A manufacturer of machined parts wants to inspect them next to the machines that make them. It needs a collaborative inspection arm on a mobile cart, with a camera head, a rotary table for the part, and a hand-held control pendant. One person wheels the station to a machine, plugs it in and starts work. People walk past while it runs, so no cable but the mains lead may trail from it, and the arm must hold its load when power fails.

The manufacturer runs the stations itself and pays for every repair. Its own fitters must be able to reach the electronics and change a failed joint where the cart stands. The halls are indoors and dusty, and the stations are wiped down. This is a middle-priced industrial product, built at 300 a year.

The maker is a machine builder with its own machining and sheet-metal shops. It can pay for a few simple moulds but no large hard tooling, and it assembles by hand.

| Need | Target or limit |
|---|---|
| Payload and reach | 5 kg, 850 mm |
| Arm joint speed | 180°/s |
| Rotary table | 200 N load, 90°/s |
| Tool face | ISO 9409-1-50-4-M6 |
| Arm foot, to fit existing pedestals too | four M8 on a 132 mm circle, two 8 mm dowels on a 120 mm circle |
| Cart plan, door shut, wheels in any position | 1,400 × 750 mm at most |
| Work surface height | 850 to 1,100 mm |
| Mass | 300 kg at most |
| Parked, door and controller open | stable on a 5° slope |
| Supply | single phase, 100 to 240 V, 570 W at most |
| Pendant | usable 4 m from the cart |
| Changing one arm joint | 2 hours, hand tools |

**Design reasoning**

**What the arm has to hold**

1. The shoulder's worst case is the arm stretched level. With the camera head on, 5 kg sits about 1.0 m out and takes 5 × 9.81 × 1.0 = 49 N m. The links and the head add an estimated 70, which makes 119 N m. The wrist sees about 10 N m in that pose from the 5 kg alone. It sees about 13 when it is bent so that its own 100 mm offset lengthens the lever to 0.22 m.

**Where the arm stands**

2. The arm goes in a rear corner, √(719² + 178²) = 741 mm from the table's centre. At mid-length it would be only about 318 mm away. To look squarely at the near side of a 104 mm fixture from 100 mm, the wrist must stay 52 + 100 + 195 = 347 mm from the table's centre, which would put it behind the arm's own base. From the corner, 394 mm remain. The table turns the far side of the part toward the camera.

3. The corner also carries the load well. A 9.53 mm steel plate under the worktop is welded to the frame rails and to a bent pillar that runs down to the floor plate.

**Two joint sizes**

4. Three large joints (base, shoulder, elbow) and three small ones (wrist) share one layout. Six large ones would share more parts, but their gears and motors alone add 3.6 kg at the wrist. That is 30 N m more at the shoulder, 149 in all, which is more than its motor can give, and more than even the stronger one called for below would sustain (1.9 × 101 × 0.7 = 134). Small gears peak at 28 N m, so they can't serve the shoulder.

5. The large joint has a size 25 strain wave gear, 101 to 1, and a 70 mm frameless motor.
   - Motor peak: 1.9 × 101 × 0.7 efficiency = 134 N m. Continuous: 1.25 × 101 × 0.7 = 88 N m.
   - Gear: 67 N m rated at 2,000 rpm, 108 on average over a cycle, 150 peak.
   - Full stretch is therefore for part of a cycle only.
   - At 180°/s the motor turns at 3,030 rpm and gives back 35 of the 48 V.

6. The small joint has a size 14 gear. Its motor gives 0.42 × 101 × 0.7 = 30 N m, and the gear allows 28 peak and 11 average, against 10 for the payload alone at full stretch and 13 at worst. Both poses, too, are for part of a cycle only.

**Holding on power failure without breaking the gear**

7. A spring-driven pin catches a four-toothed star on the motor shaft. Keyed rigidly, the star would stop the shaft dead and send the moving arm's momentum through the gear, so it is pinched between greased bronze washers. The large clutch slips at 2 × 0.10 × 625 N × 16.3 mm × 101 = about 205 N m. Over the friction range that is 185 to 267, above the 119 load and below the gear's momentary limit of 284. The gear's own friction adds to this in a catch: at 0.7 efficiency it would bear 267 / 0.7 = 381, too much. The clutch needs a softer spring of about 440 N, which slips at 130 to 188. The gear then bears at most 188 / 0.7 = 269, close to the 267 used below; the upper end is to be tested.

**Links that come apart from outside**

8. Each coupling is a spigot held by radial countersunk screws under a stretched rubber ring. A guide pin lets it go together one way only. Axial flange screws would need a wider flange or access from inside.

9. The upper arm is an 84 mm 6061 tube, 2.3 mm thick and 2.0 at the bonded seats. There, 267 N m gives 267,000 / 10,300 = 26 N/mm², or 78 if trebled at the pin hole, against a yield of 240.

10. Harnesses run inside. The large harness plugs are 11.5 mm across and pass a 13.7 mm bush in the cable tube. A fuse on the elbow's board protects the thinner wrist wiring.

**A cart that doesn't tip**

11. With the castors swung inward, the wheels touch down 236 − 46 = 190 mm from the centre line. If the cart's mass acts at its middle, 210 kg resists with 210 × 9.81 × 0.19 = 391 N m, against 267 in the hardest brake catch with the arm level. An upright arm also pushes sideways when it is caught, so that case is to be tested. In aluminium, the same frame and floor would be about 75 kg lighter, and the remaining 135 kg would resist with only 252. So the frame is welded 50.8 mm steel box tube on a 7.94 mm steel floor, which puts 42 kg low down.

12. Cart, arm, payload and part come to 256 kg. On an uneven floor, two castors on a diagonal can carry nearly all of it. The one under the arm then bears about 135 kg, and about 145 with the loaded arm stretched out over it. Wheels swung 46 mm away from the arm add 256 × 0.046 / 1.1 m = 11 kg, which makes 156. Castors rated for 150 would fall 6 short even at rest. A brake catch in that pose adds (267 − 119) / 9.81 / 1.1 m = 14 kg by its moment and about 148 / 9.81 / 0.8 m = 19 kg by the falling arm's push on its foot, 189 in all, so the braked castors are rated for 200, with a trail of no more than 46 mm. That leaves only 11, so the wheel's load in a catch is to be measured.

**Table, controller and pendant**

13. A 396 mm slewing ring alone carries and centres the 420 mm disc. The gear motor below drives through an Oldham coupling, so its shaft isn't forced into line. Starting a 0.6 kg m² load to 90°/s in 0.25 s takes 4 N m, and 20 are available.

14. The controller rides on a tray that draws out 390 mm, and its lid lifts off. Fixed inside, it would have to be serviced by reaching through the door. Five short cables hang between facing glands, clear of the tray.

15. A chopper and a 2.2 ohm resistor absorb braking energy, 53² / 2.2 = 1,280 W. Both stop buttons have two channels. The motors brake first, then contactors cut the 48 V after 0.5 s.

16. The pendant hangs on two studs. Its 4.5 m cable winds on to a spring reel in the cabinet.

**Making**

- Joint housings (900 of each size a year) and elbow bend: A356, sand cast and milled. Patterns are cheap enough, while die-casting tools would be large hard tooling. Walls are 3.5 mm or more before machining.
- Caps and pendant shell: PC-ABS, moulded with 1.5° and 2° of draft. The pendant mould serves only 300 parts a year.
- Flanges, shields, foot, riser and most tool parts: aluminium, turned, drilled and in places milled. The lens block is milled. Motor shafts: 42CrMo4, with ground seats.
- Arm tubes: extruded, with both pin holes reamed in one jig so that the joint axes stay parallel.
- Frame: sawn tube, welded in a jig. The rivet-nut seats for worktop and skins are drilled afterwards from templates, so welding distortion doesn't shift them.
- Skins, tray and hood: laser cut and bent, with no press tools.
- Bought: gears, motors, bearings, encoders, solenoids, force sensor, cameras, slewing ring, castors, slides, latch, supplies, safety unit and tilt sensor.

**Assembly and service**

1. Build each joint on the bench: motor and shaft, end shield, gear and output flange, then clutch, brake, board and rear plate.
2. Weld, drill and coat the frame. Fit castors, cable ways, tilt sensor, skins and worktop.
3. Fit table and drive, slides, tray, controller, door and back panel.
4. Bolt down riser and foot. Couple the arm from the base outward, plugging in each harness; a joint's cap goes on only when both its harnesses are in.
5. Fit the camera head, hang up the pendant, and test earthing, stops, tilt sensor and the slip torque of every brake.

To change a joint, switch off, support the arm, take off the caps, unplug the harnesses, roll back the rubber rings and undo the coupling screws.

**Check against the brief**

- Payload at full reach: met for short spells and gentle starts (119 N m against 134, which leaves 15 to accelerate with). Missed as a continuous load, since the motor sustains 88. The shoulder needs the next gear size and a motor that sustains (49 + 1.2 × 70) / (101 × 0.7) = 1.9 N m, since the 70 is only an estimate. That adds weight and a third joint size, whose housing, clutch and couplings are still to be designed.
- Reach: met. The last joint's axis gets to 425 + 392 + 100 = 917 mm, against 850.
- Joint speed: missed when lifting 5 kg at full stretch. That takes 119 × 3.14 / 0.7 = 534 W before electrical losses, so the controller slows the move. Other loaded moves are to be tested. The losses leave no room for full speed within 570 W, so we ask the buyer: may this move stay slower?
- Rotary table: met by calculation, 4 N m of 20; the ring bears 150 kg.
- Tool face and foot patterns: met, four M6 on 50 mm; four M8 on 132, two 8 mm dowels on 120.
- Plan: met, 1,258 × 664 mm of 1,400 × 750, over handle and swung castors.
- Work height: met, 965 mm (850 to 1,100).
- Mass: about 231 kg of 300 by estimate, to be weighed.
- 5° slope: estimated to stand at 10°, to be tested. The loaded arm may stretch across the cart only on a level floor. Elsewhere a tilt sensor on the floor plate blocks the arm through both channels of the stop circuit; its limit is still to be set, from the tipping test.
- Supply: 100 to 240 V met by both power supplies. Staying within 570 W relies on the motion planner, to be tested.
- Holding on power failure: met by calculation, at least 185 N m against 119 at the shoulder (130 with the softer spring, plus the gear's friction) and 17 against 13 at the wrist. From rest, a joint can sink by up to one tooth, less than 90 / 101 = 0.9°.
- Pendant at 4 m: met, about 4.3 m of the cable can run outside the cart. Drawn out, though, it trails where people walk, so the brief's ban on trailing cables is missed. The pendant must be cordless, with a safety-rated radio stop; that costs more and needs charging. Its battery, its charging contacts and what the arm does when the radio link drops are still to be worked out.
- Joint change in 2 hours: to be tested.
- Dust and wiping: missed. Gaskets and rubber rings cover most of the arm's seams, but the vents of cart and controller and the gap beside the door are open. They need filters and a door seal, and the cooling must then be worked out.
- People nearby: not shown. At full stretch the head can move at 1.0 × 3.14 = 3.1 m/s. Contact forces must be worked out to ISO/TS 15066 and measured; a scanner may have to slow the arm.
- Wheeling by one person: push to be measured; if too hard, larger wheels are needed.
- Price: not costed.

The model that follows still lacks the stronger shoulder, the softer clutch spring, the filters, the door seal and the cordless pendant. All five hold up its release, and so do the contact forces, the tilt sensor's limit and the buyer's answer on speed.

design.py (build123d, millimetres) builds the pieces and their assembly, and ends with product, the parts list, where each made piece names the folder of its shop programs. Its other words: bodies: what moves as one, the first standing still; joins: how the copies of a body hold; joints: a tree, each at 0 in the pose drawn; stops: copies that meet at the end of a range; couples: gears, screws, belts and cables; rolls: how it runs on the floor; cables: drawn only; order: each copy with the way it comes from, and how far; show: about six seconds of the product at work; along: threaded on before the wire is fixed; carries: the load of its use; yearly: how many are made in a year; spec: the ratings, loads, sizes and flows of such a product; drives: what moves each axis; tools: tool points with their payload. Part 1 of 5:

FILE: design.py
"""Six-axis collaborative arm (5 kg, 850 mm) with a camera head, on a castor cart with turntable, controller and pendant."""
import math
from collections import defaultdict, namedtuple
from functools import cache

from build123d import *


# ---------------------------------------------------------------- arm: axes and pose
SHOULDER_HEIGHT, UPPER_ARM, FOREARM = 162.5, 425, 392.2
WRIST_OFFSET, TOOL_REACH = 133.3, 99.6
ELBOW_OFFSET = 125  # from the upper arm's centre line back to the forearm's
BASE_ANGLE, SHOULDER_ANGLE, ELBOW_ANGLE = -99, 190, -49
WRIST_1_ANGLE, WRIST_2_ANGLE, WRIST_3_ANGLE = 282, -115, -80
RATIO = 101  # flexspline held, circular spline driven


class Large:
    """Base, shoulder and elbow module. Origin where barrel and side port meet; output toward -z, port toward +x."""
    name = "Large"
    r, wall, waist, blend = 58, 4, 53, 4  # barrel, its wall, the port's root, the blend between them
    port, split = 74, 64  # to the port's face and to the output's face
    rim, top, crown = 43, 67, 7  # slanted rim on the axis, top of the cap, its edge radius
    cap_ribs = ()  # angles of the fine ribs on the cap's skirt
    spigot, spigot_bore, depth, band = 104, 88, 12, 1.2  # coupling and its flat ring
    screw, screws, screw_length = 4, 10, 12
    gear, gear_face, web, web_top = 110, -57, -23, -14  # size 25 hat gear on the housing's web
    spline, pitch_circle, spline_length, ring_face, hat = 85, 64, 13, -46, 3.5
    gear_circle, gear_screws, gear_phase, gear_screw_length = 102, 12, 0, 30
    output_circle, output_screws, output_screw_length, glide = 77, 16, 16, 4
    cam_press = 0.04  # the shaft is s6 in the wave generator's bore of 24 H7
    stator, stack, winding, air_gap, rotor_bore = 70, 18, 5, 51, 40
    journal, bearing, bearing_width, inner_ring = 25, 37, 7, 28.8  # 6805
    shaft_bore, tube, tube_wall = 20.5, 19.05, 2.1
    tube_journal, tube_bearing = 17, 23  # F6703
    sleeve, sleeve_top, shield_top, shield_flat = 80, 18, 25, 41
    post_circle, posts, post_width, ribs = 98, (45, 135, 225, 315), 10, (105, 165, 195, 255)
    star, brake_angle, encoder, flat_angle = 49, 90, 36, 180  # the shaft's flat looks over the low side of the rim
    clutch, clutch_force = 40, 625  # greased, friction 0.10 (0.09 to 0.13): the joint slips at 205 N m (185 to 267); its load is 119 at most, and the gear bears a blow of 284
    spring, spring_free, spring_fitted = 0.8, 2, 1.1  # disc spring: thickness and heights; it works on the level part of its curve, within 5% over 0.2 either way
    spacer, washer, star_sheet, shim = 2.3, 1.21, 1.21, (35, 0.5)  # the clutch's stack; the shim is to DIN 988
    solenoid, stem_play, bolt = (14, 10, 8.4), 0.4, (6, 13)  # the bolt runs in a guide of its own, and its stem floats in the solenoid
    circlip, circlip_groove, circlip_width, circlip_lug = 1.2, 23.9, 3, 4.4  # DIN 471
    rated, peak = 67, 150  # N m; rated is the gear's at 2000 rpm, and it bears 108 on average over a cycle
    board_gap, board_flat, plate_gap, plate_square, plate_notch = 14, 46, 10, 79, (21, 44)
    plug_x, plug_y, plug_steps, outlet_at = 36, 10, (-3.5, 6), (26, 0)
    phase_angle, phase_r, phase_plug_r = 270, 30, 44
    phase_hole, window, window_at = 14, (7, 14), (30, 3.5)  # the motor's plug, 13.1 across, passes the end shield's bush and the board's window
    wire = 2  # 1.3 mm2, ETFE


class Small:
    """Wrist module, laid out like the large one."""
    name = "Small"
    r, wall, waist, blend = 38.5, 3.5, 35, 2.5
    port, split = 50, 49.7
    rim, top, crown = 29, 52, 7
    cap_ribs = (61.5, 73.5, 174, 186, 286.5, 298.5)
    spigot, spigot_bore, depth, band = 68, 56, 9, 1
    screw, screws, screw_length = 3, 8, 8
    gear, gear_face, web, web_top = 70, -44.5, -21, -14.5  # size 14 hat gear
    spline, pitch_circle, spline_length, ring_face, hat = 50, 36, 8, -40.5, 2.5
    gear_circle, gear_screws, gear_phase, gear_screw_length = 64, 8, 22.5, 25
    output_circle, output_screws, output_screw_length, glide = 44, 8, 10, 3
    cam_press = 0.03  # r6 in 16 H7
    stator, stack, winding, air_gap, rotor_bore = 50, 14, 4, 35, 26
    journal, bearing, bearing_width, inner_ring = 17, 26, 5, 19.9  # 6803
    shaft_bore, tube, tube_wall = 13.5, 12.7, 1.2
    tube_journal, tube_bearing = 12, 18  # F6701
    sleeve, sleeve_top, shield_top, shield_flat = 58, 11, 16, 27
    post_circle, posts, post_width, ribs = 61, (67.5, 180, 292.5), 8, (135, 225)
    star, brake_angle, encoder, flat_angle = 35, 124, 26, 205
    clutch, clutch_force = 28, 85
    spring, spring_free, spring_fitted = 0.4, 1.05, 0.65
    spacer, washer, star_sheet, shim = 2, 0.76, 0.91, (24, 0.3)
    solenoid, stem_play, bolt = (14, 10, 6.6), 0.06, None  # the stem itself stops this light star
    circlip, circlip_groove, circlip_width, circlip_lug = 1, 16.2, 2.3, 3.8
    rated, peak = 7.8, 28  # 11 on average over a cycle
    board_gap, board_flat, plate_gap, plate_square, plate_notch = 12, 28, 8, 80, (16, 30)
    plug_x, plug_y, plug_steps, outlet_at = 22, 6.6, (-2.8, 3.8), None
    phase_angle, phase_r, phase_plug_r = 236, 20.5, 29.5
    phase_hole, window, window_at = 10.5, (5.5, 10), (20, -2.5)  # the motor's plug is 9.4 across
    wire = 1.4  # 0.6 mm2, ETFE


class Medium:
    """Coupling between the elbow bend and the forearm."""
    name = "Medium"
    r, port = 43, 92
    spigot, spigot_bore, depth, band = 74, 60, 12, 1.2
    screw, screws, screw_length = 4, 8, 10


RIM_SLANT, GASKET, GASKET_GAP, RING_STRETCH = 17, 2, 1.35, 1.5
CAP_WALL, CAP_BEAD, CAP_DRAFT, CAP_POCKET, CAP_RIB = 2.2, 1.2, 1.5, 6.6, 0.5
COLLAR, RUNNING_GAP, SUNK, LEAD = 2, 0.5, 0.3, 0.5  # a spigot's collar, the gap beside it, screw heads below a round face, lead-in chamfers
SLIP, BOND, PRESS = 0.04, 0.06, 0.02  # play of a pilot, play of a bonded seat, interference of a pressed one
SPIGOT_PLAY, BEARING_FIT, PIN_FIT, SHAFT_FLAT = 0.08, 0.01, 0.03, 0.4
GLIDE_PLAY = 0.3  # of a glide ring on its flange, before it is pressed in
GUIDE_PIN, GUIDE_RISE, GUIDE_GROOVE = (3, 8), 2.5, (3.1, 4.5)  # a coupling goes together one way only
RIB, LEAD_BUSH, LEAD_BUSH_OUT, SHAFT_GAP, FELT = 3.5, 1.5, 2, 2, 2.4
BOARD, WINDOW_CORNER, PLATE, CAP_GAP, CAP_STUD, SHIELD_STUD = 1.6, 1, 3.04, 6, 8, 12
TUBE_BEARING_WIDTH, TUBE_BEARING_FLANGE = 4, (1.5, 0.8)
STAR_TEETH, STAR_PLAY, BRAKE_STROKE, BRAKE_STEM, BRAKE_NOSE = 4, 0.2, 3.5, 3, 0.8
STAR_FLANK, STAR_ROOT = 20, 0.5  # a flank's angle to the middle of its tooth, and the radius at its root
SOLENOID_EARS, SOLENOID_PINS, SOLENOID_SEAT, SEAT_CORNER = (10.5, 7.5), (11, 2.5), 1, 3.5
BRAKE_GUIDE, BRAKE_GUIDE_SEAT, BRAKE_GUIDE_SCREWS, BRAKE_GUIDE_EDGE = (11, 24, 11), 2.5, 15, 0.3
READER, READER_GAP, ENCODER_TRACK, ENCODER_HUB = (6, 12, 4), 0.6, 3, 3.5  # a ring's hub, as long as its wall is thick, stands beside the track that is read
ENCODER_SCREW_ANGLE, ENCODER_SCREW, SCREW_DIMPLE = 150, 4, 1.4
BUS_WIRE = 1
Plug = namedtuple("Plug", "ways pitch size hole rating")
PLUGS = {  # the harness plugs pass the cable tubes' bushes: 11.5 across in 13.7, 7.2 in 9.2
    "Large harness plug": Plug(2, 5, (5.2, 10.2, 15), 1.8, "XT30, 15 A, 30 A peak"),
    "Large motor plug": Plug(3, 3.5, (5.2, 12, 15), 1.9, "MR30, 15 A, 30 A peak"),
    "Small harness plug": Plug(2, 2.5, (4, 6, 13), 1.2, "Nano-Fit, 8 A"),
    "Small motor plug": Plug(3, 2.5, (4, 8.5, 13), 1.2, "Nano-Fit, 6.5 A"),
    "Bus plug": Plug(2, 1.5, (3.5, 4.5, 6), 0.7, "ZH, 1 A"),
}

UPPER_TUBE, FORE_TUBE = (84, 79.4), (75, 69.9)  # outside and bore
UPPER_FLARE, ROOT_FLARE, WRIST_FLARE, TUBE_LAP = 22, 12, 7, 25
TUBE_PIN, TUBE_PIN_Z, TUBE_SCREW_Z, TUBE_SCREW_SUNK = (4, 6), 17, 7, 0.15
BEND_WALL, BEND_SECTIONS, BEND_FULLNESS = 4.5, 5, 0.08
FOOT, FOOT_RIM, FOOT_CONE, FOOT_CIRCLE, FOOT_DOWELS = 149, 16, 76, 132, 120
FOOT_SEAT, FOOT_RECESS, FOOT_CABLE = 14, 8, 9
RISER, RISER_RIM, RISER_HEIGHT, RISER_CIRCLE, RISER_BORE = 200, 22, 48, 100, 70
TOOL_CIRCLE, TOOL_RIM, TOOL_RECESS, TOOL_STEP = 50, 63, 31.5, 6.5  # ISO 9409-1-50-4-M6
TOOL_WEB, TOOL_SEAM, TOOL_SOCKET, TOOL_SCREW = (14, 18), 34, 24, 12
SENSOR, SENSOR_FLANGE, SENSOR_CIRCLES = 46, 66, (34, 58)
HEAD_NECK, HEAD_BODY, HEAD_LENGTH, HEAD_GROOVES = 24, 78, 50, (30, 36, 42)
LOBE, LOBE_CIRCLE, LOBE_ANGLES, LOBE_LENGTH, LOBE_CORE = 48, 54, (0, 120, 240), 45, 33
LOBE_FRONT_EDGE, LOBE_BACK_EDGE = 3, 1.5  # the head leads the arm, and may touch a person
CAMERA, CAMERA_LENGTH, LENS, CAMERA_LEAD_R, HEAD_TARGET_ANGLE = 34, 22, 20, 7.3, 60
CAMERA_BORE, COVER_LENGTH, COVER_WALL, COVER_NOTCH = CAMERA + 0.1, 19.5, 2, (14, 4)
NECK_SCREWS, NECK_SCREW_Z, NECK_COUNTERBORE, HEAD_BOLT_GRIP = (90, 180, 270), 13, 4.5, 17.5
HEAD_SPIGOT, HEAD_SPIGOT_Z, HEAD_BORE, HEAD_BORE_TOP, HEAD_RECESS = 36, 4.5, 21, 28, (30, 3)
HEAD_PLUG, HEAD_PLUG_LENGTH, SOCKET_DEPTH = 8, 12, 7

# ---------------------------------------------------------------- cart
LENGTH, WIDTH, HEIGHT, CORNER = 1160, 600, 965, 90
ARM_AT, GROMMET_AT, TABLE_AT = (455, 178), (455, 30), (-264, 0)
GROMMET, GROMMET_FLANGE, GROMMET_SCREWS = 60, (90, 3), 76
WORKTOP, FLOOR, SKIN, STRIP, PILLAR, ARM_PLATE = 6.35, 7.94, 1.52, 6.35, 3.42, 9.53
RAIL, RAIL_WALL, POST = 50.8, 3.2, 25.4
OPENING, SCREW_EDGE, SCREW_RISE, STRIP_Y = 858, 12, 332, 150
TOP_SCREWS_X, TOP_SCREWS_Y = (-468, 0, 468), (-188, 188)
PILLAR_X, PILLAR_Y, CROSS_RAIL_X = 262, -80, -150
PILLAR_WINDOW, PILLAR_GLANDS = (45, 872, 56), (-20, 445)  # y, z and diameter; y and z of the middle gland
BUNDLE, BUNDLE_Y, CLIP_WIDTH, CLIP_WALL, CLIP_LEG = 15, 110, 15, 2.8, (10, 2)
REEL, REEL_X, REEL_AXLE, REEL_FOOT, REEL_SCREWS = (250, 90), -390, 135, (200, 145, 3), (85, 62)
TILT, TILT_AT, TILT_FOOT, TILT_SCREWS = (40, 50, 30), (-440, -150), (20, 86, 3), 70
REEL_NOSE, REEL_SLANT, REEL_GLAND = (26, 100), 25, (24, 20)  # the nose's diameter and its reach along a tangent as far from the axle
WHEEL, TREAD, CASTOR_HEIGHT, TRAIL, CASTOR_AT = 100, 28, 125, 46, (505, 236)
PAD, PAD_SCREWS, PAD_COUNTERBORE = (100, 76.2, 38.1), (38, 26), 10
END_VENTS, BACK_VENTS = (5, 10, 25.5, 26, 25), (6, 21, 28.5, 23, 28.5)  # hole, columns, their pitch, staggered rows, their pitch
STOP_Z, START_Z, BUTTON_HOLE, BUTTON_ROOM = 840, 766, 22.3, 32
HANDLE_Y, HANDLE_Z, HANDLE_OUT, HANDLE_END, HANDLE_BAR, HANDLE_SOCKET = 168, 941, 54, (46, 30), 28.575, 18
HANDLE_DISH, PULL_RECESS, KNOB_FLUTES = (30, 2, 12), (9, 22), 8
INLET_AT, INLET_CUT, INLET_SCREWS, INLET_DEPTH, BOOT_DEPTH, BOOT_LEADS, BOOT_BARB = (-6, 270), (28, 48), 30, 30, 46, 37, (-14, -11)
EARTH_Z, SKIN_EARTH_Y, SKIN_EARTH_X, PANEL_EARTH_X, DOOR_EARTH, TRAY_EARTH, WASHER, TAG = 340, -66, -472, -370, -298, (60, -160), 0.7, 18
FLOOR_EARTHS = ((429, -150, 0), (407, -185, -90), (-430, 170, 90), (-370, 170, 90))  # x, y and the tag's angle: inlet, door, handle end, back panel
DOOR_ANGLE, DOOR_GAP, DOOR_TUBE, DOOR_WALL, DOOR_FRAME = 90, 2, 25.4, 2.1, (844, 680)
HINGE, HINGE_LEAF, HINGE_KNUCKLE, HINGE_RISE, HINGE_SCREWS = 75, 2.5, 8.4, 240, 24
LATCH, LATCH_Z, LATCH_SCREWS, LATCH_CUT, LATCH_THROW = (118, 90, 36), 718, (48, 50), (84, 64), 18
LATCH_BEZEL = (128, 120, 5)
LATCH_BEVEL = (12, 7.5)  # along and across the bolt
TRAY, TRAY_SHEET, TRAY_Z, TRAY_SHUT, TRAY_OUT = (396, 460, 46), 1.9, 231, -250, 390
SLIDE, SLIDE_PITCH, SLIDE_SCREWS, TRAY_SCREWS, PULL = (12.7, 450, 35), 32, (95, 275, 425), (45, 170, 300), 150
BRACKET, BRACKET_FOOT = 4.76, 40
CONTROLLER, CONTROLLER_AT, CONTROLLER_CORNER, CONTROLLER_BASE, HOOD_SEAM = (225, 450, 287), (0, 230), 14, 6.35, 80
LID, LID_EDGE, LID_LEDGE = 4.76, 4, 24
LEG, LEG_SCREWS = (216, 38.1, 104), (80, 202)
GLANDS_AT = ((20, -18, 32), (16, 0, 0), (16, 18, 32), (16, 36, 0), (16, -36, 0))  # thread, and y and z from the middle gland: arm, turntable, buttons, pendant, mains
HOOD_GLANDS, LOOP_SAG = (158, 140), 45  # y and z of the middle gland in the side that faces the pillar; the cables' sag with the tray out
AIR_SLOT, AIR_SLOTS, AIR_SLOT_PITCH = (60, 6), 12, 14
FAN_Z, FAN_SCREWS, BASE_EARTH, HOOD_EARTH_X = 190, 71.5, (-95, 167), -45
PENDANT, PENDANT_ARCH, PENDANT_Z, PENDANT_WALL, PENDANT_BACK = (300, 200, 33), 31, 618, 2.5, 1.9
SCREEN, SCREEN_Y, PENDANT_STOP, PENDANT_POWER = (256, 164), -4, (22, 106), (-62, 102)
PENDANT_SCREWS, PENDANT_STUDS, PENDANT_GAP = (140, 78), (64, 57), 4
PENDANT_NOTCH, PENDANT_CORD, PENDANT_CABLE, PENDANT_LEAD_Z = (10, 22, 87), 13, 6, 493
CABLE_GUIDE, CABLE_GUIDE_FLANGE, CABLE_GUIDE_BORE, CABLE_GUIDE_MOUTH = (16, 9), (20, 3), 7.5, 3.5
STUD, STUD_BASE, STUD_LENGTH, STUD_NECK, STUD_GROOVE, STUD_CONE = 14, 24, 10, 8, 2.5, 2.5
KEYHOLE, KEYHOLE_DROP, BUMPER, BUMPERS_X, BUMPERS_Y = 20, 16, 12, 64, (108, -85)
TERMINALS, TERMINALS_Y, TERMINAL_SCREWS = (64, 12, 15), -70, 54
DISC, DISC_PLATE, TABLE_RING, TABLE_LIFT, TABLE_CIRCLES = 420, 12.7, 396, 19, (380, 346)
GEARHEAD, GEARHEAD_CIRCLE, GEARHEAD_PILOT, GEARHEAD_SHAFT, KEY = 60, 56, 36, 14, 5
GEARHEAD_REACH, GEARHEAD_ANGLE = 32, 45
MOUNT, MOUNT_BORE, MOUNT_FLOOR, MOUNT_FLANGE, MOUNT_CIRCLE = (74, 32), 67, 6, (94, 8), 82
MOUNT_ACCESS, MOUNT_ACCESS_ANGLE = 8, 30  # for the coupling's set screw
COUPLING, COUPLING_HUB, COUPLING_BORE, COUPLING_SCREW_Z, SLIDER = 45, 20, 18, 5, 16  # Oldham coupling
SLIDER_SLOT, COUPLING_TENON, HUB_TENON = (12, 6.5), 6, 7
HUB, HUB_FLANGE, HUB_CIRCLE, HUB_PILOT = 72, 6, 60, 24
FIXTURE, FIXTURE_ANGLE, FIXTURE_FLANGE, FIXTURE_BORE = (104, 98, 74), -59, 14, 48
FIXTURE_FLOOR, FIXTURE_SCREWS, FIXTURE_DOWEL = 12, 36, 40
FIN_GAP, FIN_PITCH, FIN_GAPS, FIN_DEPTH, FIXTURE_BOSS = 5, 8.5, 6, 10, (30, 16, 24)
FIXTURE_PAD, FIXTURE_RELIEF, FIXTURE_GROOVE = 24, 2, (56, 6.35)

# ---------------------------------------------------------------- sizes that follow
FRAME_X, FRAME_Y = LENGTH / 2 - SKIN, WIDTH / 2 - SKIN
FLOOR_Z = CASTOR_HEIGHT + PAD[2]
FRAME_Z0, FRAME_Z1 = FLOOR_Z + FLOOR, HEIGHT - WORKTOP
MID_Z, POST_LENGTH = (FRAME_Z0 + FRAME_Z1) / 2, FRAME_Z1 - FRAME_Z0 - 2 * RAIL
SCREW_ROWS = (-SCREW_RISE, 0, SCREW_RISE)
HINGE_X, HINGE_Y = OPENING / 2 - HINGE_LEAF - 0.3, -WIDTH / 2 - HINGE_KNUCKLE / 2 - 0.3
DOOR_EDGE = 2 * HINGE_X - OPENING / 2
LATCH_X = DOOR_EDGE - DOOR_FRAME[0] + LATCH[0] / 2
HUB_TOP = TABLE_LIFT + DISC_PLATE + 4  # the hub's pilot centres disc and fixture
GEARHEAD_Z = -WORKTOP - MOUNT[1]
COUPLING_Z = GEARHEAD_Z + GEARHEAD_REACH - COUPLING_BORE
FOOT_HEIGHT = SHOULDER_HEIGHT - Large.split
BEND_FACE = ELBOW_OFFSET - Large.split
SPACER = WRIST_OFFSET - (Large.port + Large.split - ELBOW_OFFSET) - Small.port - Small.split
TOOL_LENGTH = TOOL_REACH - Small.split
UPPER_LENGTH = UPPER_ARM - 2 * (Large.port + UPPER_FLARE)
FORE_LENGTH = FOREARM - Medium.port - ROOT_FLARE - Small.port - WRIST_FLARE
ENCODER_WIDTH = ENCODER_TRACK + ENCODER_HUB
for J in (Large, Small):
    J.mouth = -J.split + COLLAR + RUNNING_GAP
    J.stack_z = J.web_top + 1 + J.winding
    J.rear_bearing = J.stack_z + J.stack + J.winding + 1
    J.spacer_z = J.rear_bearing + J.bearing_width
    J.spring_z = (J.spacer_z + J.spacer, J.spacer_z + J.spacer + J.spring_fitted)
    J.star_z = J.spring_z[1] + J.washer
    J.shim_z = J.star_z + J.star_sheet + J.washer
    J.circlip_z = J.shim_z + J.shim[1]
    J.encoder_z = J.circlip_z + J.circlip
    J.groove_z, J.tail = (J.circlip_z - 0.1, J.encoder_z), J.journal - 0.1
    J.board_z = J.shield_top + J.board_gap
    J.ring_z = J.board_z + BOARD + 0.7
    J.power_plug, J.motor_plug = f"{J.name} harness plug", f"{J.name} motor plug"
    J.plate_z = J.board_z + BOARD + J.plate_gap
    J.cap_seat = J.plate_z + PLATE + CAP_GAP
    J.tube_z, J.tube_top = 1.2 - J.split, J.plate_z + PLATE + 1
    J.flat_x = (J.journal - 1) / 2 - SHAFT_FLAT
    J.cam_z = (J.gear_face + SHAFT_GAP, J.gear_face + J.spline_length + 4)
    J.solenoid_r, J.pin_height = J.star / 2 + 1.5 + (J.bolt[1] if J.bolt else 0), J.solenoid[2] / 2 - SOLENOID_SEAT
    J.reader_r = J.encoder / 2 + READER_GAP + READER[0] / 2

PITCH = {2: 0.4, 3: 0.5, 4: 0.7, 5: 0.8, 6: 1, 8: 1.25, 10: 1.5, 12: 1.75}
TAP_DRILL = {2: 1.6, 3: 2.5, 4: 3.3, 5: 4.2, 6: 5, 8: 6.8, 10: 8.5, 12: 10.2}
CLEAR = {2: 2.4, 3: 3.4, 4: 4.5, 5: 5.5, 6: 6.6, 8: 9, 10: 11}
RIVET_NUTS = {4: (6, 9, 9.5, 5), 6: (9, 12, 12.5, 7.5)}  # hole, head, length as set, length of thread
GLANDS = {16: (19, 23, 22, 5, 10), 20: (25, 27, 26, 6, 13)}  # spanner size, height, the locknut's spanner size and thickness, thickest cable
SINK = 2.24  # ISO 10642 head over thread diameter
ON, UNDER = (Align.CENTER, Align.CENTER, Align.MIN), (Align.CENTER, Align.CENTER, Align.MAX)
UP, DOWN = (0, 0, 1), (0, 0, -1)
CUT = Mode.SUBTRACT


# ================================================================ features
Bore = namedtuple("Bore", "at along d depth thread sink reamed flat blind", defaults=(0, 0, False, False, False))  # thread: its length; sink: countersink diameter


def polar(r, angle, z=0):
    return (r * math.cos(math.radians(angle)), r * math.sin(math.radians(angle)), z)


def spaced(count, first=0):
    return [first + 360 * k / count for k in range(count)]


def corners(x, y):
    return [(x, y), (-x, y), (-x, -y), (x, -y)]


def bolt_circle(circle, angles, z, along, *size, **kind):
    return [Bore(polar(circle / 2, a, z), along, *size, **kind) for a in angles]


def mouth(bore, out=0):
    """The place at a hole's mouth, z pointing out of it."""
    return Plane(Vector(bore.at) - Vector(bore.along) * out, z_dir=-Vector(bore.along)).location


def drill(bores):
    """Cuts plain, tapped and countersunk holes into the part being built."""
    alike = defaultdict(list)
    for b in bores:
        alike[b.d, b.depth, b.thread, b.sink, b.blind].append(mouth(b))
    for (d, depth, thread, sink, blind), places in alike.items():
        with Locations(*places):
            Cylinder(d / 2, thread or depth, align=UNDER, mode=CUT)
            if 0 < thread < depth:
                Cylinder(TAP_DRILL[d] / 2, depth, align=UNDER, mode=CUT)
            if sink:
                Cone(d / 2 - 0.2, sink / 2, (sink - d) / 2 + 0.2, align=UNDER, mode=CUT)
            if blind:
                with Locations((0, 0, -depth)):
                    Cone(0.1, d / 2, 0.3 * d - 0.06, align=UNDER, mode=CUT)  # the drill's point


def chamfered(profile):
    """The corners (radius, z) of a half section; a third number chamfers that corner."""
    points = []
    for before, here, after in zip([profile[-1], *profile], profile, [*profile[1:], profile[0]]):
        for other in (before, after) if len(here) > 2 else ():
            share = here[2] / math.dist(here[:2], other[:2])
            points.append((here[0] + (other[0] - here[0]) * share, here[1] + (other[1] - here[1]) * share))
        if len(here) == 2:
            points.append(here)
    return points


def turn(profile, mode=Mode.ADD, plane=Plane.XZ):
    """Revolves a half section in the part being built."""
    with BuildSketch(plane) as half:
        Polygon(*chamfered(profile), align=None)
    revolve(half.sketch, Axis(plane.origin, plane.y_dir), mode=mode)


def ring(bore, outside, z0, z1, edge=0):
    """Half section of a plain ring."""
    return [(*p, edge) if edge and p[0] else p for p in ((bore / 2, z0), (outside / 2, z0), (outside / 2, z1), (bore / 2, z1))]


def turned_part(profile, bores=()):
    with BuildPart() as piece:
        turn(profile)
        drill(bores)
    return piece.part


def block(x, y, z, mode=Mode.ADD):
    """A box between pairs of coordinates, in the part being built."""
    with Locations((sum(x) / 2, sum(y) / 2, sum(z) / 2)):
        Box(abs(x[1] - x[0]), abs(y[1] - y[0]), abs(z[1] - z[0]), mode=mode)


def span(size):
    return (-size / 2, size / 2)


ABOUT_X = Plane((0, 0, 0), x_dir=(0, 0, 1), z_dir=(0, 1, 0))  # half sections that turn about the x axis


# ================================================================ couplings
def port_screws(J, face=Location()):
    """Radial countersunk holes of a port whose face lies on z = 0; they lie under the flat ring"""
    places = [face * Rot(0, 0, a) * Pos(J.r - J.band, 0, -J.depth / 2) for a in spaced(J.screws, 180 / J.screws)]
    wall = J.r - J.band - J.spigot / 2
    return [Bore(tuple(p.position), tuple(-p.x_axis.direction), CLEAR[J.screw], wall + 0.5, sink=SINK * J.screw + 2 * SUNK) for p in places]


def spigot_threads(J, z=0):
    wall = (J.spigot - J.spigot_bore) / 2 + 0.2
    return [Bore(polar(J.spigot / 2, a, z - J.depth / 2), polar(-1, a), J.screw, wall, wall) for a in spaced(J.screws, 180 / J.screws)]


def guide_pin_hole(J, face=Location()):
    place = face * Pos(J.r - J.band, 0, GUIDE_RISE - J.depth)
    return Bore(tuple(place.position), tuple(-place.x_axis.direction), GUIDE_PIN[0] - PIN_FIT, J.r - J.band - J.spigot / 2 + 0.5, reamed=True)


def port_holes(J, face=Location()):
    return [*port_screws(J, face), guide_pin_hole(J, face)]


def spigot_part(J, profile, bores, z=0):
    """A turned piece with a spigot: the groove in its nose takes the port's guide pin."""
    with BuildPart() as piece:
        turn(profile)
        block((J.spigot_bore / 2 - 1, J.spigot / 2), span(GUIDE_GROOVE[0]), (z - J.depth, z - J.depth + GUIDE_GROOVE[1]), CUT)
        drill([*spigot_threads(J, z), *bores])
    return piece.part


def spigot_outline(J, z=0):
    """From the spigot's bore round its nose to the top of its collar."""
    r = (J.spigot - SPIGOT_PLAY) / 2
    return [(J.spigot_bore / 2, z - J.depth, LEAD), (r, z - J.depth, LEAD), (r, z), (J.r - J.band, z), (J.r - J.band, z + COLLAR)]


def port_outline(J, z=0):
    """From the outside over the flat ring's seat and the face to the floor of the port's bore."""
    return [(J.r, z - J.depth), (J.r - J.band, z - J.depth), (J.r - J.band, z), (J.spigot / 2, z, LEAD), (J.spigot / 2, z - J.depth - RUNNING_GAP)]


def cut_port(J, z, plane=Plane.XZ):
    """Bore and ring seat of a port in a casting."""
    floor, r = z - J.depth - RUNNING_GAP, J.spigot / 2
    turn([(0, floor), (r, floor), (r, z - LEAD), (r + LEAD, z), (0, z)], CUT, plane)
    turn(ring(2 * (J.r - J.band), 2 * J.r + 12, z - J.depth, z), CUT, plane)


def flat_ring(J):
    """Drawn as moulded; stretched onto its seat, it stands 0.7 proud of the housing"""
    return turned_part(ring(2 * (J.r - J.band) - RING_STRETCH, 2 * J.r, -J.depth, COLLAR))


# ================================================================ joint module: made pieces
def rim_plane(J, lift=0):
    return Plane((0, 0, J.rim)).rotated((0, -RIM_SLANT, 0)).offset(lift)


def port_face(J):
    return Pos(J.port, 0, 0) * Rot(0, 90, 0)


@cache
def housing_skin(J):
    """Barrel and side port, blended, and longer than the housing at all three ends."""
    with BuildPart() as skin:
        Cylinder(J.r, 4 * J.r, rotation=(0, 0, 180))
        flare = (J.r - J.waist) / (J.port - J.depth)
        turn([(0, 0), (J.waist, 0), (J.waist + flare * (J.port + 10), J.port + 10), (0, J.port + 10)], plane=ABOUT_X)
        fillet([e for e in skin.edges() if e.geom_type not in (GeomType.LINE, GeomType.CIRCLE)], J.blend)
    return skin.part


def sleeve_section(J):
    with BuildSketch() as sleeve:
        Circle(J.sleeve / 2)
        for a in J.posts:
            with Locations(Pos(polar(J.post_circle / 2 + 1.5, a)) * Rot(0, 0, a + 180)):
                Circle(J.post_width / 2)
                Rectangle(15, J.post_width, align=(Align.MIN, Align.CENTER))
        for a in J.ribs:
            Rectangle(J.r - 1, RIB, rotation=a, align=(Align.MIN, Align.CENTER))
        fillet([v for v in sleeve.vertices() if abs(math.hypot(v.X, v.Y) - J.sleeve / 2) < 0.01 and abs(v.Y) > 0.01], 2)
    return sleeve.sketch


@cache
def housing_room(J):
    """The cored room behind the web and in the port, round the motor sleeve with its posts and ribs."""
    with BuildPart() as room:
        with Locations((0, 0, J.web_top)):
            Cylinder(J.r - J.wall, 2.5 * J.r, align=ON, rotation=(0, 0, 180))
        turn(ring(0, J.spigot - 4, 0, 2 * J.r), plane=ABOUT_X)
        with Locations((0, 0, J.web_top)):
            Cylinder(J.r, 2 * J.r, align=UNDER, rotation=(0, 0, 180), mode=CUT)
        extrude(Pos(0, 0, J.web_top) * sleeve_section(J), J.sleeve_top - J.web_top, mode=CUT)
        fillet([e for e in room.edges().filter_by(Plane.XY).group_by(Axis.Z)[0] if e.bounding_box().max.X < J.r], 2)
    return room.part


def housing_bores(J):
    """Diameter and end of each step of the bore, from the output to the sleeve's top."""
    return [(J.gear + 1.6, J.mouth + J.glide), (J.gear + 0.6, J.web - 9), (J.gear, J.web), (J.bearing - 3, J.web_top - J.bearing_width),
            (J.bearing - BEARING_FIT, J.web_top), (J.stator - 2, J.stack_z), (J.stator + SLIP, J.sleeve_top)]


def gear_threads(J):
    web = J.web_top - J.web
    return bolt_circle(J.gear_circle, spaced(J.gear_screws, J.gear_phase), J.web, UP, J.screw, web + 4, web + 1.5)


def post_threads(J):
    return bolt_circle(J.post_circle, J.posts, J.sleeve_top, DOWN, 3, 10.5, 8.5)


def grease_hole(J):
    a = 180 + J.gear_phase + 180 / J.gear_screws
    return Bore(polar(J.r, a, J.mouth + J.glide + 3.5), polar(-1, a), 3, 3.5, 3.5)


def housing(J):
    with BuildPart() as casting:
        add(housing_skin(J))
        split(bisect_by=rim_plane(J), keep=Keep.BOTTOM)
        split(bisect_by=Plane.XY.offset(J.mouth))
        split(bisect_by=Plane.YZ.offset(J.port), keep=Keep.BOTTOM)
        add(housing_room(J), mode=CUT)
        steps, z = [(0, J.mouth)], J.mouth
        for d, end in housing_bores(J):
            steps += [(d / 2, z), (d / 2, end)]
            z = end
        turn([*steps, (0, z)], CUT)
        for d, z, way in ((J.gear + 1.6, J.mouth, 1), (J.bearing, J.web_top, -1), (J.stator + SLIP, J.sleeve_top, -1)):
            turn([(0, z), (d / 2 + LEAD, z), (d / 2 - LEAD, z + 2 * way * LEAD), (0, z + 2 * way * LEAD)], CUT)
        cut_port(J, J.port, ABOUT_X)
        drill([*gear_threads(J), *post_threads(J), grease_hole(J), *port_holes(J, port_face(J))])
    return casting.part


def cap_dome(J, inset):
    low, top = J.rim - J.r / 2, J.top - inset
    with BuildPart() as dome:
        with Locations((0, 0, low)):
            r = J.r - 0.5 - inset
            Cone(r + (top - low) * math.tan(math.radians(CAP_DRAFT)), r, top - low, align=ON)
        fillet(dome.edges().sort_by(Axis.Z)[-1], J.crown - inset)
    return dome.part


@cache
def cap_skin(J):
    """The cap's outside: a drafted dome, a bead along the slanted rim, fine ribs on the skirt, and a pocket for each screw."""
    with BuildPart() as skin:
        Cylinder(J.r + CAP_BEAD, J.top, align=ON)
        split(bisect_by=rim_plane(J, GASKET_GAP + 2.5), keep=Keep.BOTTOM)
        add(cap_dome(J, 0))
        skirt = J.top - J.crown - 1 - (J.rim - J.r / 2)
        for a in J.cap_ribs:
            with Locations(Rot(0, 0, a + 180) * Pos(0.5 - J.r, 0, J.top - J.crown - 1)):
                Cone(CAP_RIB + skirt * math.tan(math.radians(CAP_DRAFT)), CAP_RIB, skirt, align=UNDER)
        split(bisect_by=rim_plane(J, GASKET_GAP))
        with Locations(*[polar(J.post_circle / 2, a, J.cap_seat + 2) for a in J.posts]):
            Cone(CAP_POCKET / 2, CAP_POCKET / 2 + 0.3, 10, align=ON, mode=CUT)
    return skin.part


@cache
def cap_room(J):
    """The cap's inside, with the screw bosses tied to the wall, and their holes."""
    with BuildPart() as room:
        add(cap_dome(J, CAP_WALL))
        with BuildSketch(Plane.XY.offset(J.cap_seat)):
            for a in J.posts:
                with Locations(polar(J.post_circle / 2 + 5, a)):
                    SlotCenterToCenter(10, CAP_POCKET + 3.4, rotation=a)
        extrude(amount=10, taper=-CAP_DRAFT, mode=CUT)
        with Locations(*[polar(J.post_circle / 2, a, J.cap_seat) for a in J.posts]):
            Cylinder(CLEAR[3] / 2, 2, align=ON)
    return room.part


def cap(J):
    with BuildPart() as shell:
        add(cap_skin(J))
        add(cap_room(J), mode=CUT)
    return shell.part


def gasket(J):
    stretch = 1 / math.cos(math.radians(RIM_SLANT))
    with BuildPart() as seal:
        with BuildSketch():
            Ellipse(J.r * stretch, J.r)
            Ellipse((J.r - 3.2) * stretch, J.r - 3.2, mode=CUT)
        extrude(amount=GASKET)
    return seal.part


def output_flange_profile(J):
    land, lip, seat = J.gear / 2 - 2.5, J.spline / 2 + 3, (J.tube + BOND) / 2
    face, bore = J.gear_face, J.tube / 2 - J.tube_wall
    return [*spigot_outline(J, -J.split), (land, -J.split + COLLAR), (land, face + 0.5, LEAD), (lip, face + 0.5), (lip, face + 2),
            ((J.spline + SLIP) / 2, face + 2, 0.3), ((J.spline + SLIP) / 2, face), (seat, face, 0.3), (seat, J.tube_z), (bore, J.tube_z),
            (bore, -J.split, LEAD), (J.spigot_bore / 2, -J.split)]


def output_holes(J):
    return bolt_circle(J.output_circle, spaced(J.output_screws), -J.split, UP, CLEAR[J.screw], J.split + J.gear_face)


def output_flange(J):
    return spigot_part(J, output_flange_profile(J), output_holes(J), -J.split)


def glide_ring_profile(J):
    return ring(J.gear - 5 + GLIDE_PLAY, J.gear + 1.6 + 4 * PRESS, J.mouth, J.mouth + J.glide, 0.3)


def motor_shaft_profile(J, stock=0):
    """The seats of the bearings and of the wave generator are ground; stock is what turning leaves on them."""
    end, seat, shoulder = (J.journal - 1 + J.cam_press) / 2, (J.journal + BEARING_FIT) / 2 + stock, J.inner_ring / 2 - 0.2
    rotor, collar = (J.rotor_bore - BOND) / 2, J.rotor_bore / 2 + 1.5
    z0, z1, tail = J.stack_z - 2, J.stack_z + J.stack + 2, J.encoder_z + ENCODER_WIDTH
    return [(J.shaft_bore / 2, J.cam_z[0]), (end + stock, J.cam_z[0], 0.4 + stock), (end + stock, J.cam_z[1]), (seat, J.cam_z[1], 0.2), (seat, J.web_top),
            (shoulder, J.web_top), (shoulder, z0 - 1.5), (collar, z0 - 1.5), (collar, z0), (rotor, z0), (rotor, z1, LEAD), (shoulder, z1),
            (shoulder, J.rear_bearing), (seat, J.rear_bearing), (seat, J.spacer_z + 0.5), (J.tail / 2, J.spacer_z + 1), (J.tail / 2, tail, 0.4), (J.shaft_bore / 2, tail)]


def motor_shaft(J):
    """A flat at each end drives the wave generator and the brake's friction washers; a circlip closes the clutch."""
    with BuildPart() as shaft:
        turn(motor_shaft_profile(J))
        turn(ring(J.circlip_groove, J.journal + 1, *J.groove_z), CUT)
        for ends in (J.cam_z, (J.shield_top, J.board_z)):
            block((J.flat_x, J.journal), span(J.journal), ends, CUT)
    return shaft.part


def end_shield_profile(J):
    r, bore, seat, lip = J.r - J.wall - 1, (J.bearing - BEARING_FIT) / 2, J.rear_bearing + J.bearing_width, J.bearing / 2 - 1.5
    return [(bore, J.rear_bearing, LEAD), (J.stator / 2, J.rear_bearing, 0.3), (J.stator / 2, J.sleeve_top), (r, J.sleeve_top, 0.3),
            (r, J.shield_top, 0.3), (lip, J.shield_top), (lip, seat + 0.1), (bore, seat + 0.1)]


def solenoid_place(J):
    return Rot(0, 0, J.brake_angle) * Pos(J.solenoid_r, 0, J.shield_top)


def solenoid_threads(J):
    through = J.shield_top - J.sleeve_top
    return [Bore(tuple((solenoid_place(J) * Pos(SOLENOID_EARS[0], s * SOLENOID_EARS[1])).position), DOWN, 2, through, through) for s in (1, -1)]


def solenoid_seat(J):
    """A groove whose flanks take the side load off the solenoid's screws."""
    length, width, _ = J.solenoid
    with BuildSketch() as seat:
        with Locations(Rot(0, 0, J.brake_angle) * Pos(J.solenoid_r - SEAT_CORNER, 0)):
            RectangleRounded(length + 3 * SEAT_CORNER, width + SLIP, SEAT_CORNER, align=(Align.MIN, Align.CENTER))
    return seat.sketch


def brake_guide_place(z=Large.shield_top):
    return Rot(0, 0, Large.brake_angle) * Pos(Large.star / 2 + RUNNING_GAP + BRAKE_GUIDE[0] / 2, 0, z)


def brake_guide_pocket():
    with BuildSketch() as pocket:
        with Locations(brake_guide_place(0)):
            RectangleRounded(BRAKE_GUIDE[0] + SLIP, BRAKE_GUIDE[1] + SLIP, SEAT_CORNER)
    return pocket.sketch


def brake_seats(J):
    """Outline and depth of what is milled into the end shield's back."""
    return [(solenoid_seat(J), SOLENOID_SEAT), *([(brake_guide_pocket(), BRAKE_GUIDE_SEAT)] if J.bolt else [])]


def brake_guide_threads():
    through = Large.shield_top - BRAKE_GUIDE_SEAT - Large.rear_bearing
    return [Bore(tuple((brake_guide_place() * Pos(0, y, -BRAKE_GUIDE_SEAT)).position), DOWN, 3, through, through) for y in span(BRAKE_GUIDE_SCREWS)]


def brake_guide_screws():
    return [Bore((0, y, BRAKE_GUIDE[2] - BRAKE_GUIDE_SEAT), DOWN, CLEAR[3], BRAKE_GUIDE[2], sink=SINK * 3) for y in span(BRAKE_GUIDE_SCREWS)]


def brake_guide_bore():
    return Bore((BRAKE_GUIDE[0] / 2, 0, Large.pin_height), (-1, 0, 0), Large.bolt[0], BRAKE_GUIDE[0], sink=Large.bolt[0] + 0.6, reamed=True)


def make_brake_guide():
    """Takes the star's blow from the bolt, close to the teeth, and passes it to the walls of its pocket in the end shield"""
    with BuildPart() as guide:
        with BuildSketch(Plane.XY.offset(-BRAKE_GUIDE_SEAT)):
            RectangleRounded(*BRAKE_GUIDE[:2], SEAT_CORNER)
        extrude(amount=BRAKE_GUIDE[2])
        chamfer(guide.edges().group_by(Axis.Z)[0], BRAKE_GUIDE_EDGE)
        drill([*brake_guide_screws(), brake_guide_bore()])
    return guide.part


def lead_hole(J):
    return Bore(polar(J.phase_r + LEAD_BUSH_OUT, J.phase_angle, J.shield_top), DOWN, J.phase_hole + LEAD_BUSH, J.shield_top - J.rear_bearing)


def end_shield_holes(J):
    return [*bolt_circle(J.post_circle, J.posts, J.shield_top, DOWN, CLEAR[3], J.shield_top - J.sleeve_top), *solenoid_threads(J), lead_hole(J)]


def end_shield(J):
    with BuildPart() as shield:
        turn(end_shield_profile(J))
        split(bisect_by=Plane.YZ.offset(J.shield_flat), keep=Keep.BOTTOM)  # the harness passes here
        for seat, depth in brake_seats(J):
            extrude(Pos(0, 0, J.shield_top) * seat, -depth, mode=CUT)
        drill([*end_shield_holes(J), *(brake_guide_threads() if J.bolt else [])])
    return shield.part


def cable_tube_profile(J):
    """One turned seat carries the output encoder's ring, against the shoulder, and the tube's bearing."""
    bore, seat = J.tube / 2 - J.tube_wall, (J.tube_journal + BEARING_FIT) / 2
    return [(bore, J.tube_z, 0.3), (J.tube / 2, J.tube_z, 0.3), (J.tube / 2, J.ring_z), (seat, J.ring_z), (seat, J.tube_top, 0.3), (bore, J.tube_top, 0.3)]


def tube_dimple(J):
    """Takes the cone point of the ring's set screw, and so keeps the joint's zero."""
    return Bore(polar(J.tube_journal / 2 + 0.1, ENCODER_SCREW_ANGLE, J.ring_z + ENCODER_TRACK + ENCODER_HUB / 2), polar(-1, ENCODER_SCREW_ANGLE), SCREW_DIMPLE, 1.5)


def flatted_bore(J, d, play):
    with BuildSketch() as bore:
        Circle((d + play) / 2)
        split(bisect_by=Plane.YZ.offset(J.flat_x + SLIP + play / 2), keep=Keep.BOTTOM)
    return bore.sketch


def friction_washer(J):
    with BuildPart() as washer:
        with BuildSketch():
            Circle(J.clutch / 2)
            add(flatted_bore(J, J.tail, STAR_PLAY), mode=CUT)
        extrude(amount=J.washer)
    return washer.part


def brake_star(J):
    """Pinched between two greased bronze washers: it holds the arm, and slips to spare the gear when the pin catches it at speed.
    The teeth widen outward: a flank that meets the pin lies along it, so that the load can't wedge the pin out."""
    pin, root = J.bolt[0] if J.bolt else BRAKE_STEM, J.star / 2 - BRAKE_STROKE
    apex = pin / 2 / math.sin(math.radians(STAR_FLANK))
    with BuildPart() as star:
        with BuildSketch() as outline:
            with PolarLocations(apex, STAR_TEETH, J.brake_angle + 180 / STAR_TEETH):
                Polygon((0, 0), *[polar(J.star / 2, a)[:2] for a in (-STAR_FLANK, STAR_FLANK)], align=None)
            Circle(J.star / 2, mode=Mode.INTERSECT)
            Circle(root)
            fillet([v for flank in outline.edges().filter_by(GeomType.LINE) for v in flank.vertices() if math.hypot(v.X, v.Y) < root + STAR_ROOT], STAR_ROOT)
            Circle((J.tail + STAR_PLAY) / 2, mode=CUT)
        extrude(amount=J.star_sheet)
    return star.part


def solenoid_pins(J):
    return [tuple((solenoid_place(J) * Pos(SOLENOID_PINS[0], s * SOLENOID_PINS[1])).position)[:2] for s in (1, -1)]


def board_holes(J):
    """Place and diameter: cable tube, posts."""
    return [((0, 0), J.shaft_bore + 1), *[(polar(J.post_circle / 2, a)[:2], 3.2) for a in J.posts]]


def board_window(J):
    """The motor's plug passes it with its leads on, so the board comes off once it is unplugged."""
    with BuildSketch() as window:
        with Locations(Rot(0, 0, J.phase_angle) * Pos(*J.window_at)):
            RectangleRounded(*J.window, WINDOW_CORNER)
    return window.sketch


def harness_plugs(J, side):
    """Piece and place of the power plug and the bus plug, toward the cable tube (side 1) or the side port (-1)."""
    return [(name, Pos(J.plug_x, side * J.plug_y + step)) for name, step in zip((J.power_plug, "Bus plug"), J.plug_steps)]


def wrist_outlet():
    """The large board's fused outlet; at the elbow it feeds the wrists."""
    return (Small.power_plug, Pos(*Large.outlet_at))


def plug_places(J):
    return [*harness_plugs(J, -1), *harness_plugs(J, 1), (J.motor_plug, Rot(0, 0, J.phase_angle) * Pos(J.phase_plug_r, 0)), *([wrist_outlet()] if J.outlet_at else [])]


def board_radius(J):
    return J.r - J.wall - 0.6


def drive_board(J):
    with BuildPart() as board:
        with BuildSketch():
            Circle(board_radius(J))
            split(bisect_by=Plane.YZ.offset(J.board_flat), keep=Keep.BOTTOM)
            add(board_window(J), mode=CUT)
            for at, d in [*board_holes(J), *[(at, 1) for at in solenoid_pins(J)]]:
                with Locations(at):
                    Circle(d / 2, mode=CUT)
            for name, place in plug_places(J):
                with Locations(place), GridLocations(0, PLUGS[name].pitch, 1, PLUGS[name].ways):
                    Circle(PLUGS[name].hole / 2, mode=CUT)
        extrude(amount=BOARD)
    return board.part


def plate_seat(J):
    return Bore((0, 0, PLATE), DOWN, J.tube_bearing - BEARING_FIT, PLATE, sink=J.tube_bearing + 0.6, reamed=True)


def rear_plate(J):
    with BuildPart() as plate:
        with BuildSketch():
            Circle(J.post_circle / 2 + 4)
            Rectangle(J.plate_square, J.plate_square, mode=Mode.INTERSECT)
            with Locations((J.plate_notch[0], 0)):
                RectangleRounded(J.r, J.plate_notch[1], 4, align=(Align.MIN, Align.CENTER), mode=CUT)  # harness plugs
            with Locations(polar(J.phase_plug_r, J.phase_angle)):
                Circle(J.phase_plug_r - J.phase_r + 3, mode=CUT)  # phase leads
            with Locations(*[polar(J.post_circle / 2, a) for a in J.posts]):
                Circle(CLEAR[3] / 2, mode=CUT)
        extrude(amount=PLATE)
        drill([plate_seat(J)])
    return plate.part


# ================================================================ joint module: bought pieces
def raceway(J, r):
    """The crossed rollers, drawn as a vee on the inner ring"""
    z, half = (J.gear_face + J.spline_length + J.web - J.hat - 1) / 2, J.hat
    return [(r, z - half), (r + half, z), (r, z + half)]


def gear_holes(J):
    return bolt_circle(J.gear_circle, spaced(J.gear_screws, J.gear_phase), J.ring_face, UP, J.screw + 0.5, J.web - J.ring_face)


def output_bearing(J):
    r, outside, back = J.spline / 2 + 0.05, (J.gear - PRESS) / 2, J.web - J.hat
    return turned_part([(r, J.ring_face), (outside, J.ring_face, 0.3), (outside, back), (r, back), *raceway(J, r)[::-1]], gear_holes(J))


def flexspline(J):
    """Hat-shaped; its 200 teeth are drawn as a band"""
    r, outside, brim, z0 = J.pitch_circle / 2, (J.gear - PRESS) / 2, J.spline / 2 + 1.5, J.gear_face + 1
    teeth = J.gear_face + J.spline_length
    return turned_part([(r - 0.9, z0), (r, z0), (r, teeth), (r - 0.4, teeth), (r - 0.4, J.web - 1.4), (brim, J.web - 1.4), (brim, J.web - J.hat),
                        (outside, J.web - J.hat), (outside, J.web, LEAD), (brim, J.web), (brim, J.web - 0.8), (r - 0.9, J.web - 0.8)], gear_holes(J))


def spline_threads(J):
    length = J.output_screw_length - J.split - J.gear_face + 2
    return bolt_circle(J.output_circle, spaced(J.output_screws), J.gear_face, UP, J.screw, length, length)


def circular_spline(J):
    """202 teeth, in one with the output bearing's inner ring."""
    r, teeth, back = J.pitch_circle / 2 + 0.1, J.gear_face + J.spline_length, J.web - J.hat - 1
    return turned_part([(r, J.gear_face), (J.spline / 2, J.gear_face, LEAD), *raceway(J, J.spline / 2), (J.spline / 2, back), (r + 1.5, back),
                        (r + 1.5, teeth), (r, teeth)], spline_threads(J))


def wave_generator(J):
    hub, r, back, (z0, z1) = J.journal / 2 + 3.5, J.pitch_circle / 2 - 1, J.gear_face + J.spline_length - 1, J.cam_z
    with BuildPart() as cam:
        turn([(0, z0), (r, z0, LEAD), (r, back, LEAD), (hub, back), (hub, z1), (0, z1)])
        extrude(Pos(0, 0, z0) * flatted_bore(J, J.journal - 1, 0), z1 - z0, mode=CUT)
    return cam.part


def stator(J):
    return turned_part(ring(J.air_gap, J.stator, J.stack_z, J.stack_z + J.stack, 0.3))


def winding(J):
    """The heads of the 18 coils at one end of the stack."""
    with BuildPart() as coils:
        inner, outer = J.air_gap / 2 + 1.3, J.stator / 2 - 2
        turn([(inner, 0), (outer, 0), (outer, J.winding, 1.2), (inner, J.winding, 1.2)])
        with Locations((0, 0, J.winding / 4)):
            with PolarLocations((inner + outer) / 2, 18, J.phase_angle + 10):
                Box(outer - inner + 2, 0.9, J.winding, align=ON, mode=CUT)
    return coils.part


def rotor(J):
    return turned_part(ring(J.rotor_bore, J.air_gap - 1.2, J.stack_z - 2, J.stack_z + J.stack + 2, 0.4))


def bearing_inner(J):
    return turned_part(ring(J.journal, J.inner_ring, 0, J.bearing_width, 0.3))


def bearing_outer(J):
    return turned_part(ring(J.inner_ring + 0.1, J.bearing, 0, J.bearing_width, 0.3))


def tube_bearing_inner(J):
    top = TUBE_BEARING_FLANGE[1]
    return turned_part(ring(J.tube_journal, J.tube_journal + 2, top - TUBE_BEARING_WIDTH, top, 0.2))

def tube_bearing_outer(J):
    """Its flange seats on z = 0."""
    (flange, top), bore, r = TUBE_BEARING_FLANGE, J.tube_journal / 2 + 1.05, J.tube_bearing / 2
    return turned_part([(bore, top - TUBE_BEARING_WIDTH), (r, top - TUBE_BEARING_WIDTH, 0.2), (r, 0), (r + flange / 2, 0), (r + flange / 2, top), (bore, top)])


def motor_encoder_thread(J):
    wall = ENCODER_HUB + 0.2
    return Bore((J.journal / 2 + ENCODER_HUB, 0, ENCODER_HUB / 2), (-1, 0, 0), 2, wall, wall)


def motor_encoder(J):
    """Its hub stands on the circlip and bears no thrust; the set screw in it meets the shaft's flat, and the track above is unbroken."""
    bore, hub, r = (J.tail + SLIP) / 2, J.journal / 2 + ENCODER_HUB, J.encoder / 2
    return turned_part([(bore, 0, 0.3), (hub, 0), (hub, ENCODER_HUB), (r, ENCODER_HUB), (r, ENCODER_WIDTH), (bore, ENCODER_WIDTH, 0.3)], [motor_encoder_thread(J)])


def encoder_thread(J):
    wall = ENCODER_HUB + 0.2
    return Bore(polar(J.tube_journal / 2 + ENCODER_HUB, ENCODER_SCREW_ANGLE, ENCODER_TRACK + ENCODER_HUB / 2), polar(-1, ENCODER_SCREW_ANGLE), 2, wall, wall)


def output_encoder(J):
    """Stands on the tube's shoulder, held by a set screw in the hub above its track, so that board and output flange come off."""
    bore, hub, r = (J.tube_journal + SLIP) / 2, J.tube_journal / 2 + ENCODER_HUB, J.encoder / 2
    return turned_part([(bore, 0), (r, 0), (r, ENCODER_TRACK), (hub, ENCODER_TRACK), (hub, ENCODER_WIDTH), (bore, ENCODER_WIDTH, 0.3)], [encoder_thread(J)])


def clutch_spacer(J):
    return turned_part(ring(J.journal + 0.1, J.inner_ring, J.spacer_z, J.spring_z[0]))


def clutch_shim(J):
    """Chosen for each joint, in steps of 0.1, to bring the spring to its fitted height."""
    return turned_part(ring(J.journal, J.shim[0], 0, J.shim[1]))


def clutch_spring(J):
    """A disc spring, drawn at its fitted height."""
    inner, outer, (z0, z1) = J.journal / 2 + 0.15, J.clutch / 2, J.spring_z
    return turned_part([(inner, z0), (inner + 1, z0), (outer, z1 - J.spring), (outer, z1), (outer - 1, z1), (inner, z0 + J.spring)])


def circlip(J):
    r, gap, lug = J.circlip_groove / 2, 3.4, 3.6
    with BuildPart() as clip:
        with BuildSketch():
            with Locations((-J.circlip_width / 4, 0)):
                Circle(r + 0.75 * J.circlip_width)
            RectangleRounded(r + J.circlip_lug, gap + 2 * lug, 1.5, align=(Align.MIN, Align.CENTER))
            Circle(r, mode=CUT)
            Rectangle(J.clutch, gap, align=(Align.MIN, Align.CENTER), mode=CUT)
            with Locations(*[(r + J.circlip_lug / 2 - 0.3, y) for y in span(gap + lug)]):
                Circle(0.9, mode=CUT)
        extrude(amount=J.circlip)
    return clip.part


def felt_bore(J):
    return math.floor(2 * J.tube - 1) / 2


def felt_seal(J):
    """Keeps the gear's grease out of the hollow shaft, and so off the brake."""
    return turned_part(ring(felt_bore(J), J.journal + 1, *span(FELT)))


def harness_bush(J):
    seat = J.tube / 2 - J.tube_wall + 2 * PRESS
    return turned_part([(seat - 0.6, -4), (seat, -4, 0.2), (seat, 0), (J.tube_journal / 2 - 0.1, 0), (J.tube_journal / 2 - 0.1, 0.6), (seat - 0.6, 0.6, 0.4)])


def lead_bush(J):
    bore, seat, length = J.phase_hole / 2, (J.phase_hole + LEAD_BUSH) / 2 + 2 * PRESS, J.shield_top - J.sleeve_top - RUNNING_GAP
    return turned_part([(bore, -length), (seat, -length, 0.3), (seat, 0), (seat + 1, 0), (seat + 1, 0.8), (bore, 0.8)])


def connector(name):
    """Header with its keyed plug."""
    ways, pitch, (thick, wide, high), hole, _ = PLUGS[name]
    with BuildPart() as plug:
        Box(thick, wide, high, align=ON)
        with Locations((-thick / 2, 0, high / 4)):
            Box(1.4, wide / 2, high / 2, align=ON)  # key and latch
        with GridLocations(0, pitch, 1, ways):
            Cylinder(hole / 2 - 0.05, BOARD + 1.5, align=UNDER)
    return plug.part


def make_bus_plug():
    return connector("Bus plug")


def make_encoder_reader():
    with BuildPart() as reader:
        Box(*READER, align=ON)
        chamfer(reader.edges().filter_by(Axis.Z).group_by(Axis.X)[-1], 1.5)
    return reader.part


def brake_solenoid(J):
    """Its spring drives the pin into the star when the coil is off; the ears seat on z = 0."""
    (length, width, height), bore = J.solenoid, (BRAKE_STEM + J.stem_play) / 2
    top = height - SOLENOID_SEAT
    with BuildPart() as frame:
        block((0, length), span(width), (-SOLENOID_SEAT, top))
        chamfer(frame.edges().filter_by(Axis.X), 0.3)
        block((SOLENOID_EARS[0] - 2.5, SOLENOID_EARS[0] + 2.5), span(2 * SOLENOID_EARS[1] + 5), (0, 1.5))
        with Locations(*[(SOLENOID_PINS[0], s * SOLENOID_PINS[1], top) for s in (1, -1)]):
            Cylinder(0.45, J.board_gap + BOARD + 2 - top, align=ON)
        drill([Bore((SOLENOID_EARS[0], s * SOLENOID_EARS[1], 1.5), DOWN, CLEAR[2], 1.5) for s in (1, -1)])
        turn([(0, 0), (bore, 0), (bore, 4), (bore + 1, 4), (bore + 1, 9 + BRAKE_STROKE), (0, 9 + BRAKE_STROKE)], CUT, ABOUT_X.shift_origin((0, 0, J.pin_height)))
    return frame.part


def make_brake_socket():
    """The solenoid's pins enter it from below, through the board."""
    with BuildPart() as socket:
        Box(3, 2 * SOLENOID_PINS[1] + 3, 2.5, align=ON)
        with GridLocations(0, 2 * SOLENOID_PINS[1], 1, 2):
            Hole(0.45)
    return socket.part


def brake_pin(J):
    """Drawn pulled back: the arm is under power."""
    r, line = BRAKE_STEM / 2, ABOUT_X.shift_origin((0, 0, J.pin_height))
    with BuildPart() as pin:
        turn([(0, -BRAKE_NOSE), (r, -BRAKE_NOSE), (r, 4 + BRAKE_STROKE), (r + 1, 4 + BRAKE_STROKE), (r + 1, 9 + BRAKE_STROKE), (0, 9 + BRAKE_STROKE)], plane=line)
        if J.bolt:
            turn(ring(0, J.bolt[0] - SLIP, -BRAKE_NOSE - J.bolt[1], -BRAKE_NOSE), plane=line)
        chamfer(pin.edges().filter_by(GeomType.CIRCLE).sort_by(Axis.X)[0], 0.3)
    return pin.part


# ================================================================ foot, links and tool
def riser_profile():
    return [(RISER_BORE / 2, 0, 1), (RISER / 2, 0, LEAD), (RISER / 2, RISER_RIM), (FOOT / 2 + 2, RISER_HEIGHT), (RISER_BORE / 2, RISER_HEIGHT, 1)]


def riser_top_holes():
    return [*bolt_circle(FOOT_CIRCLE, spaced(4, 45), RISER_HEIGHT, DOWN, 8, 23, 19), *bolt_circle(FOOT_DOWELS, spaced(2), RISER_HEIGHT, DOWN, 8, 10, reamed=True, blind=True)]


def riser_threads():
    return bolt_circle(RISER_CIRCLE, spaced(4), 0, UP, 10, 27, 22)


def make_riser():
    return turned_part(riser_profile(), [*riser_top_holes(), *riser_threads()])


def foot_profile():
    inner = Large.spigot / 2 - 2
    return [(inner + 2, 0, 1), (FOOT / 2, 0, LEAD), (FOOT / 2, FOOT_RIM), (Large.r, FOOT_CONE), *port_outline(Large, FOOT_HEIGHT),
            (inner, FOOT_HEIGHT - Large.depth - RUNNING_GAP), (inner, FOOT_CONE), (inner + 2, FOOT_CONE - 4)]


def foot_bolts():
    return bolt_circle(FOOT_CIRCLE, spaced(4, 45), FOOT_SEAT, DOWN, 8.5, FOOT_SEAT)


def foot_dowels():
    return bolt_circle(FOOT_DOWELS, spaced(2), 0, UP, 8.03, 8, reamed=True, blind=True)


def foot_cable_hole():
    return Bore((0, -FOOT / 2, FOOT_CABLE), (0, 1, 0), 14, 24)


def foot_recesses():
    """Vee-shaped bolt recesses with a round root."""
    with BuildSketch() as recesses:
        with PolarLocations(FOOT_CIRCLE / 2 + 0.2 + (25 - FOOT_RECESS) * math.sqrt(2), 4, 45):
            RectangleRounded(50, 50, FOOT_RECESS, rotation=45)
    return recesses.sketch


def make_foot():
    with BuildPart() as foot:
        turn(foot_profile())
        extrude(Pos(0, 0, FOOT_SEAT) * foot_recesses(), FOOT_CONE, mode=CUT)
        drill([*foot_bolts(), *foot_dowels(), foot_cable_hole(), *port_holes(Large, Pos(0, 0, FOOT_HEIGHT))])
    return foot.part
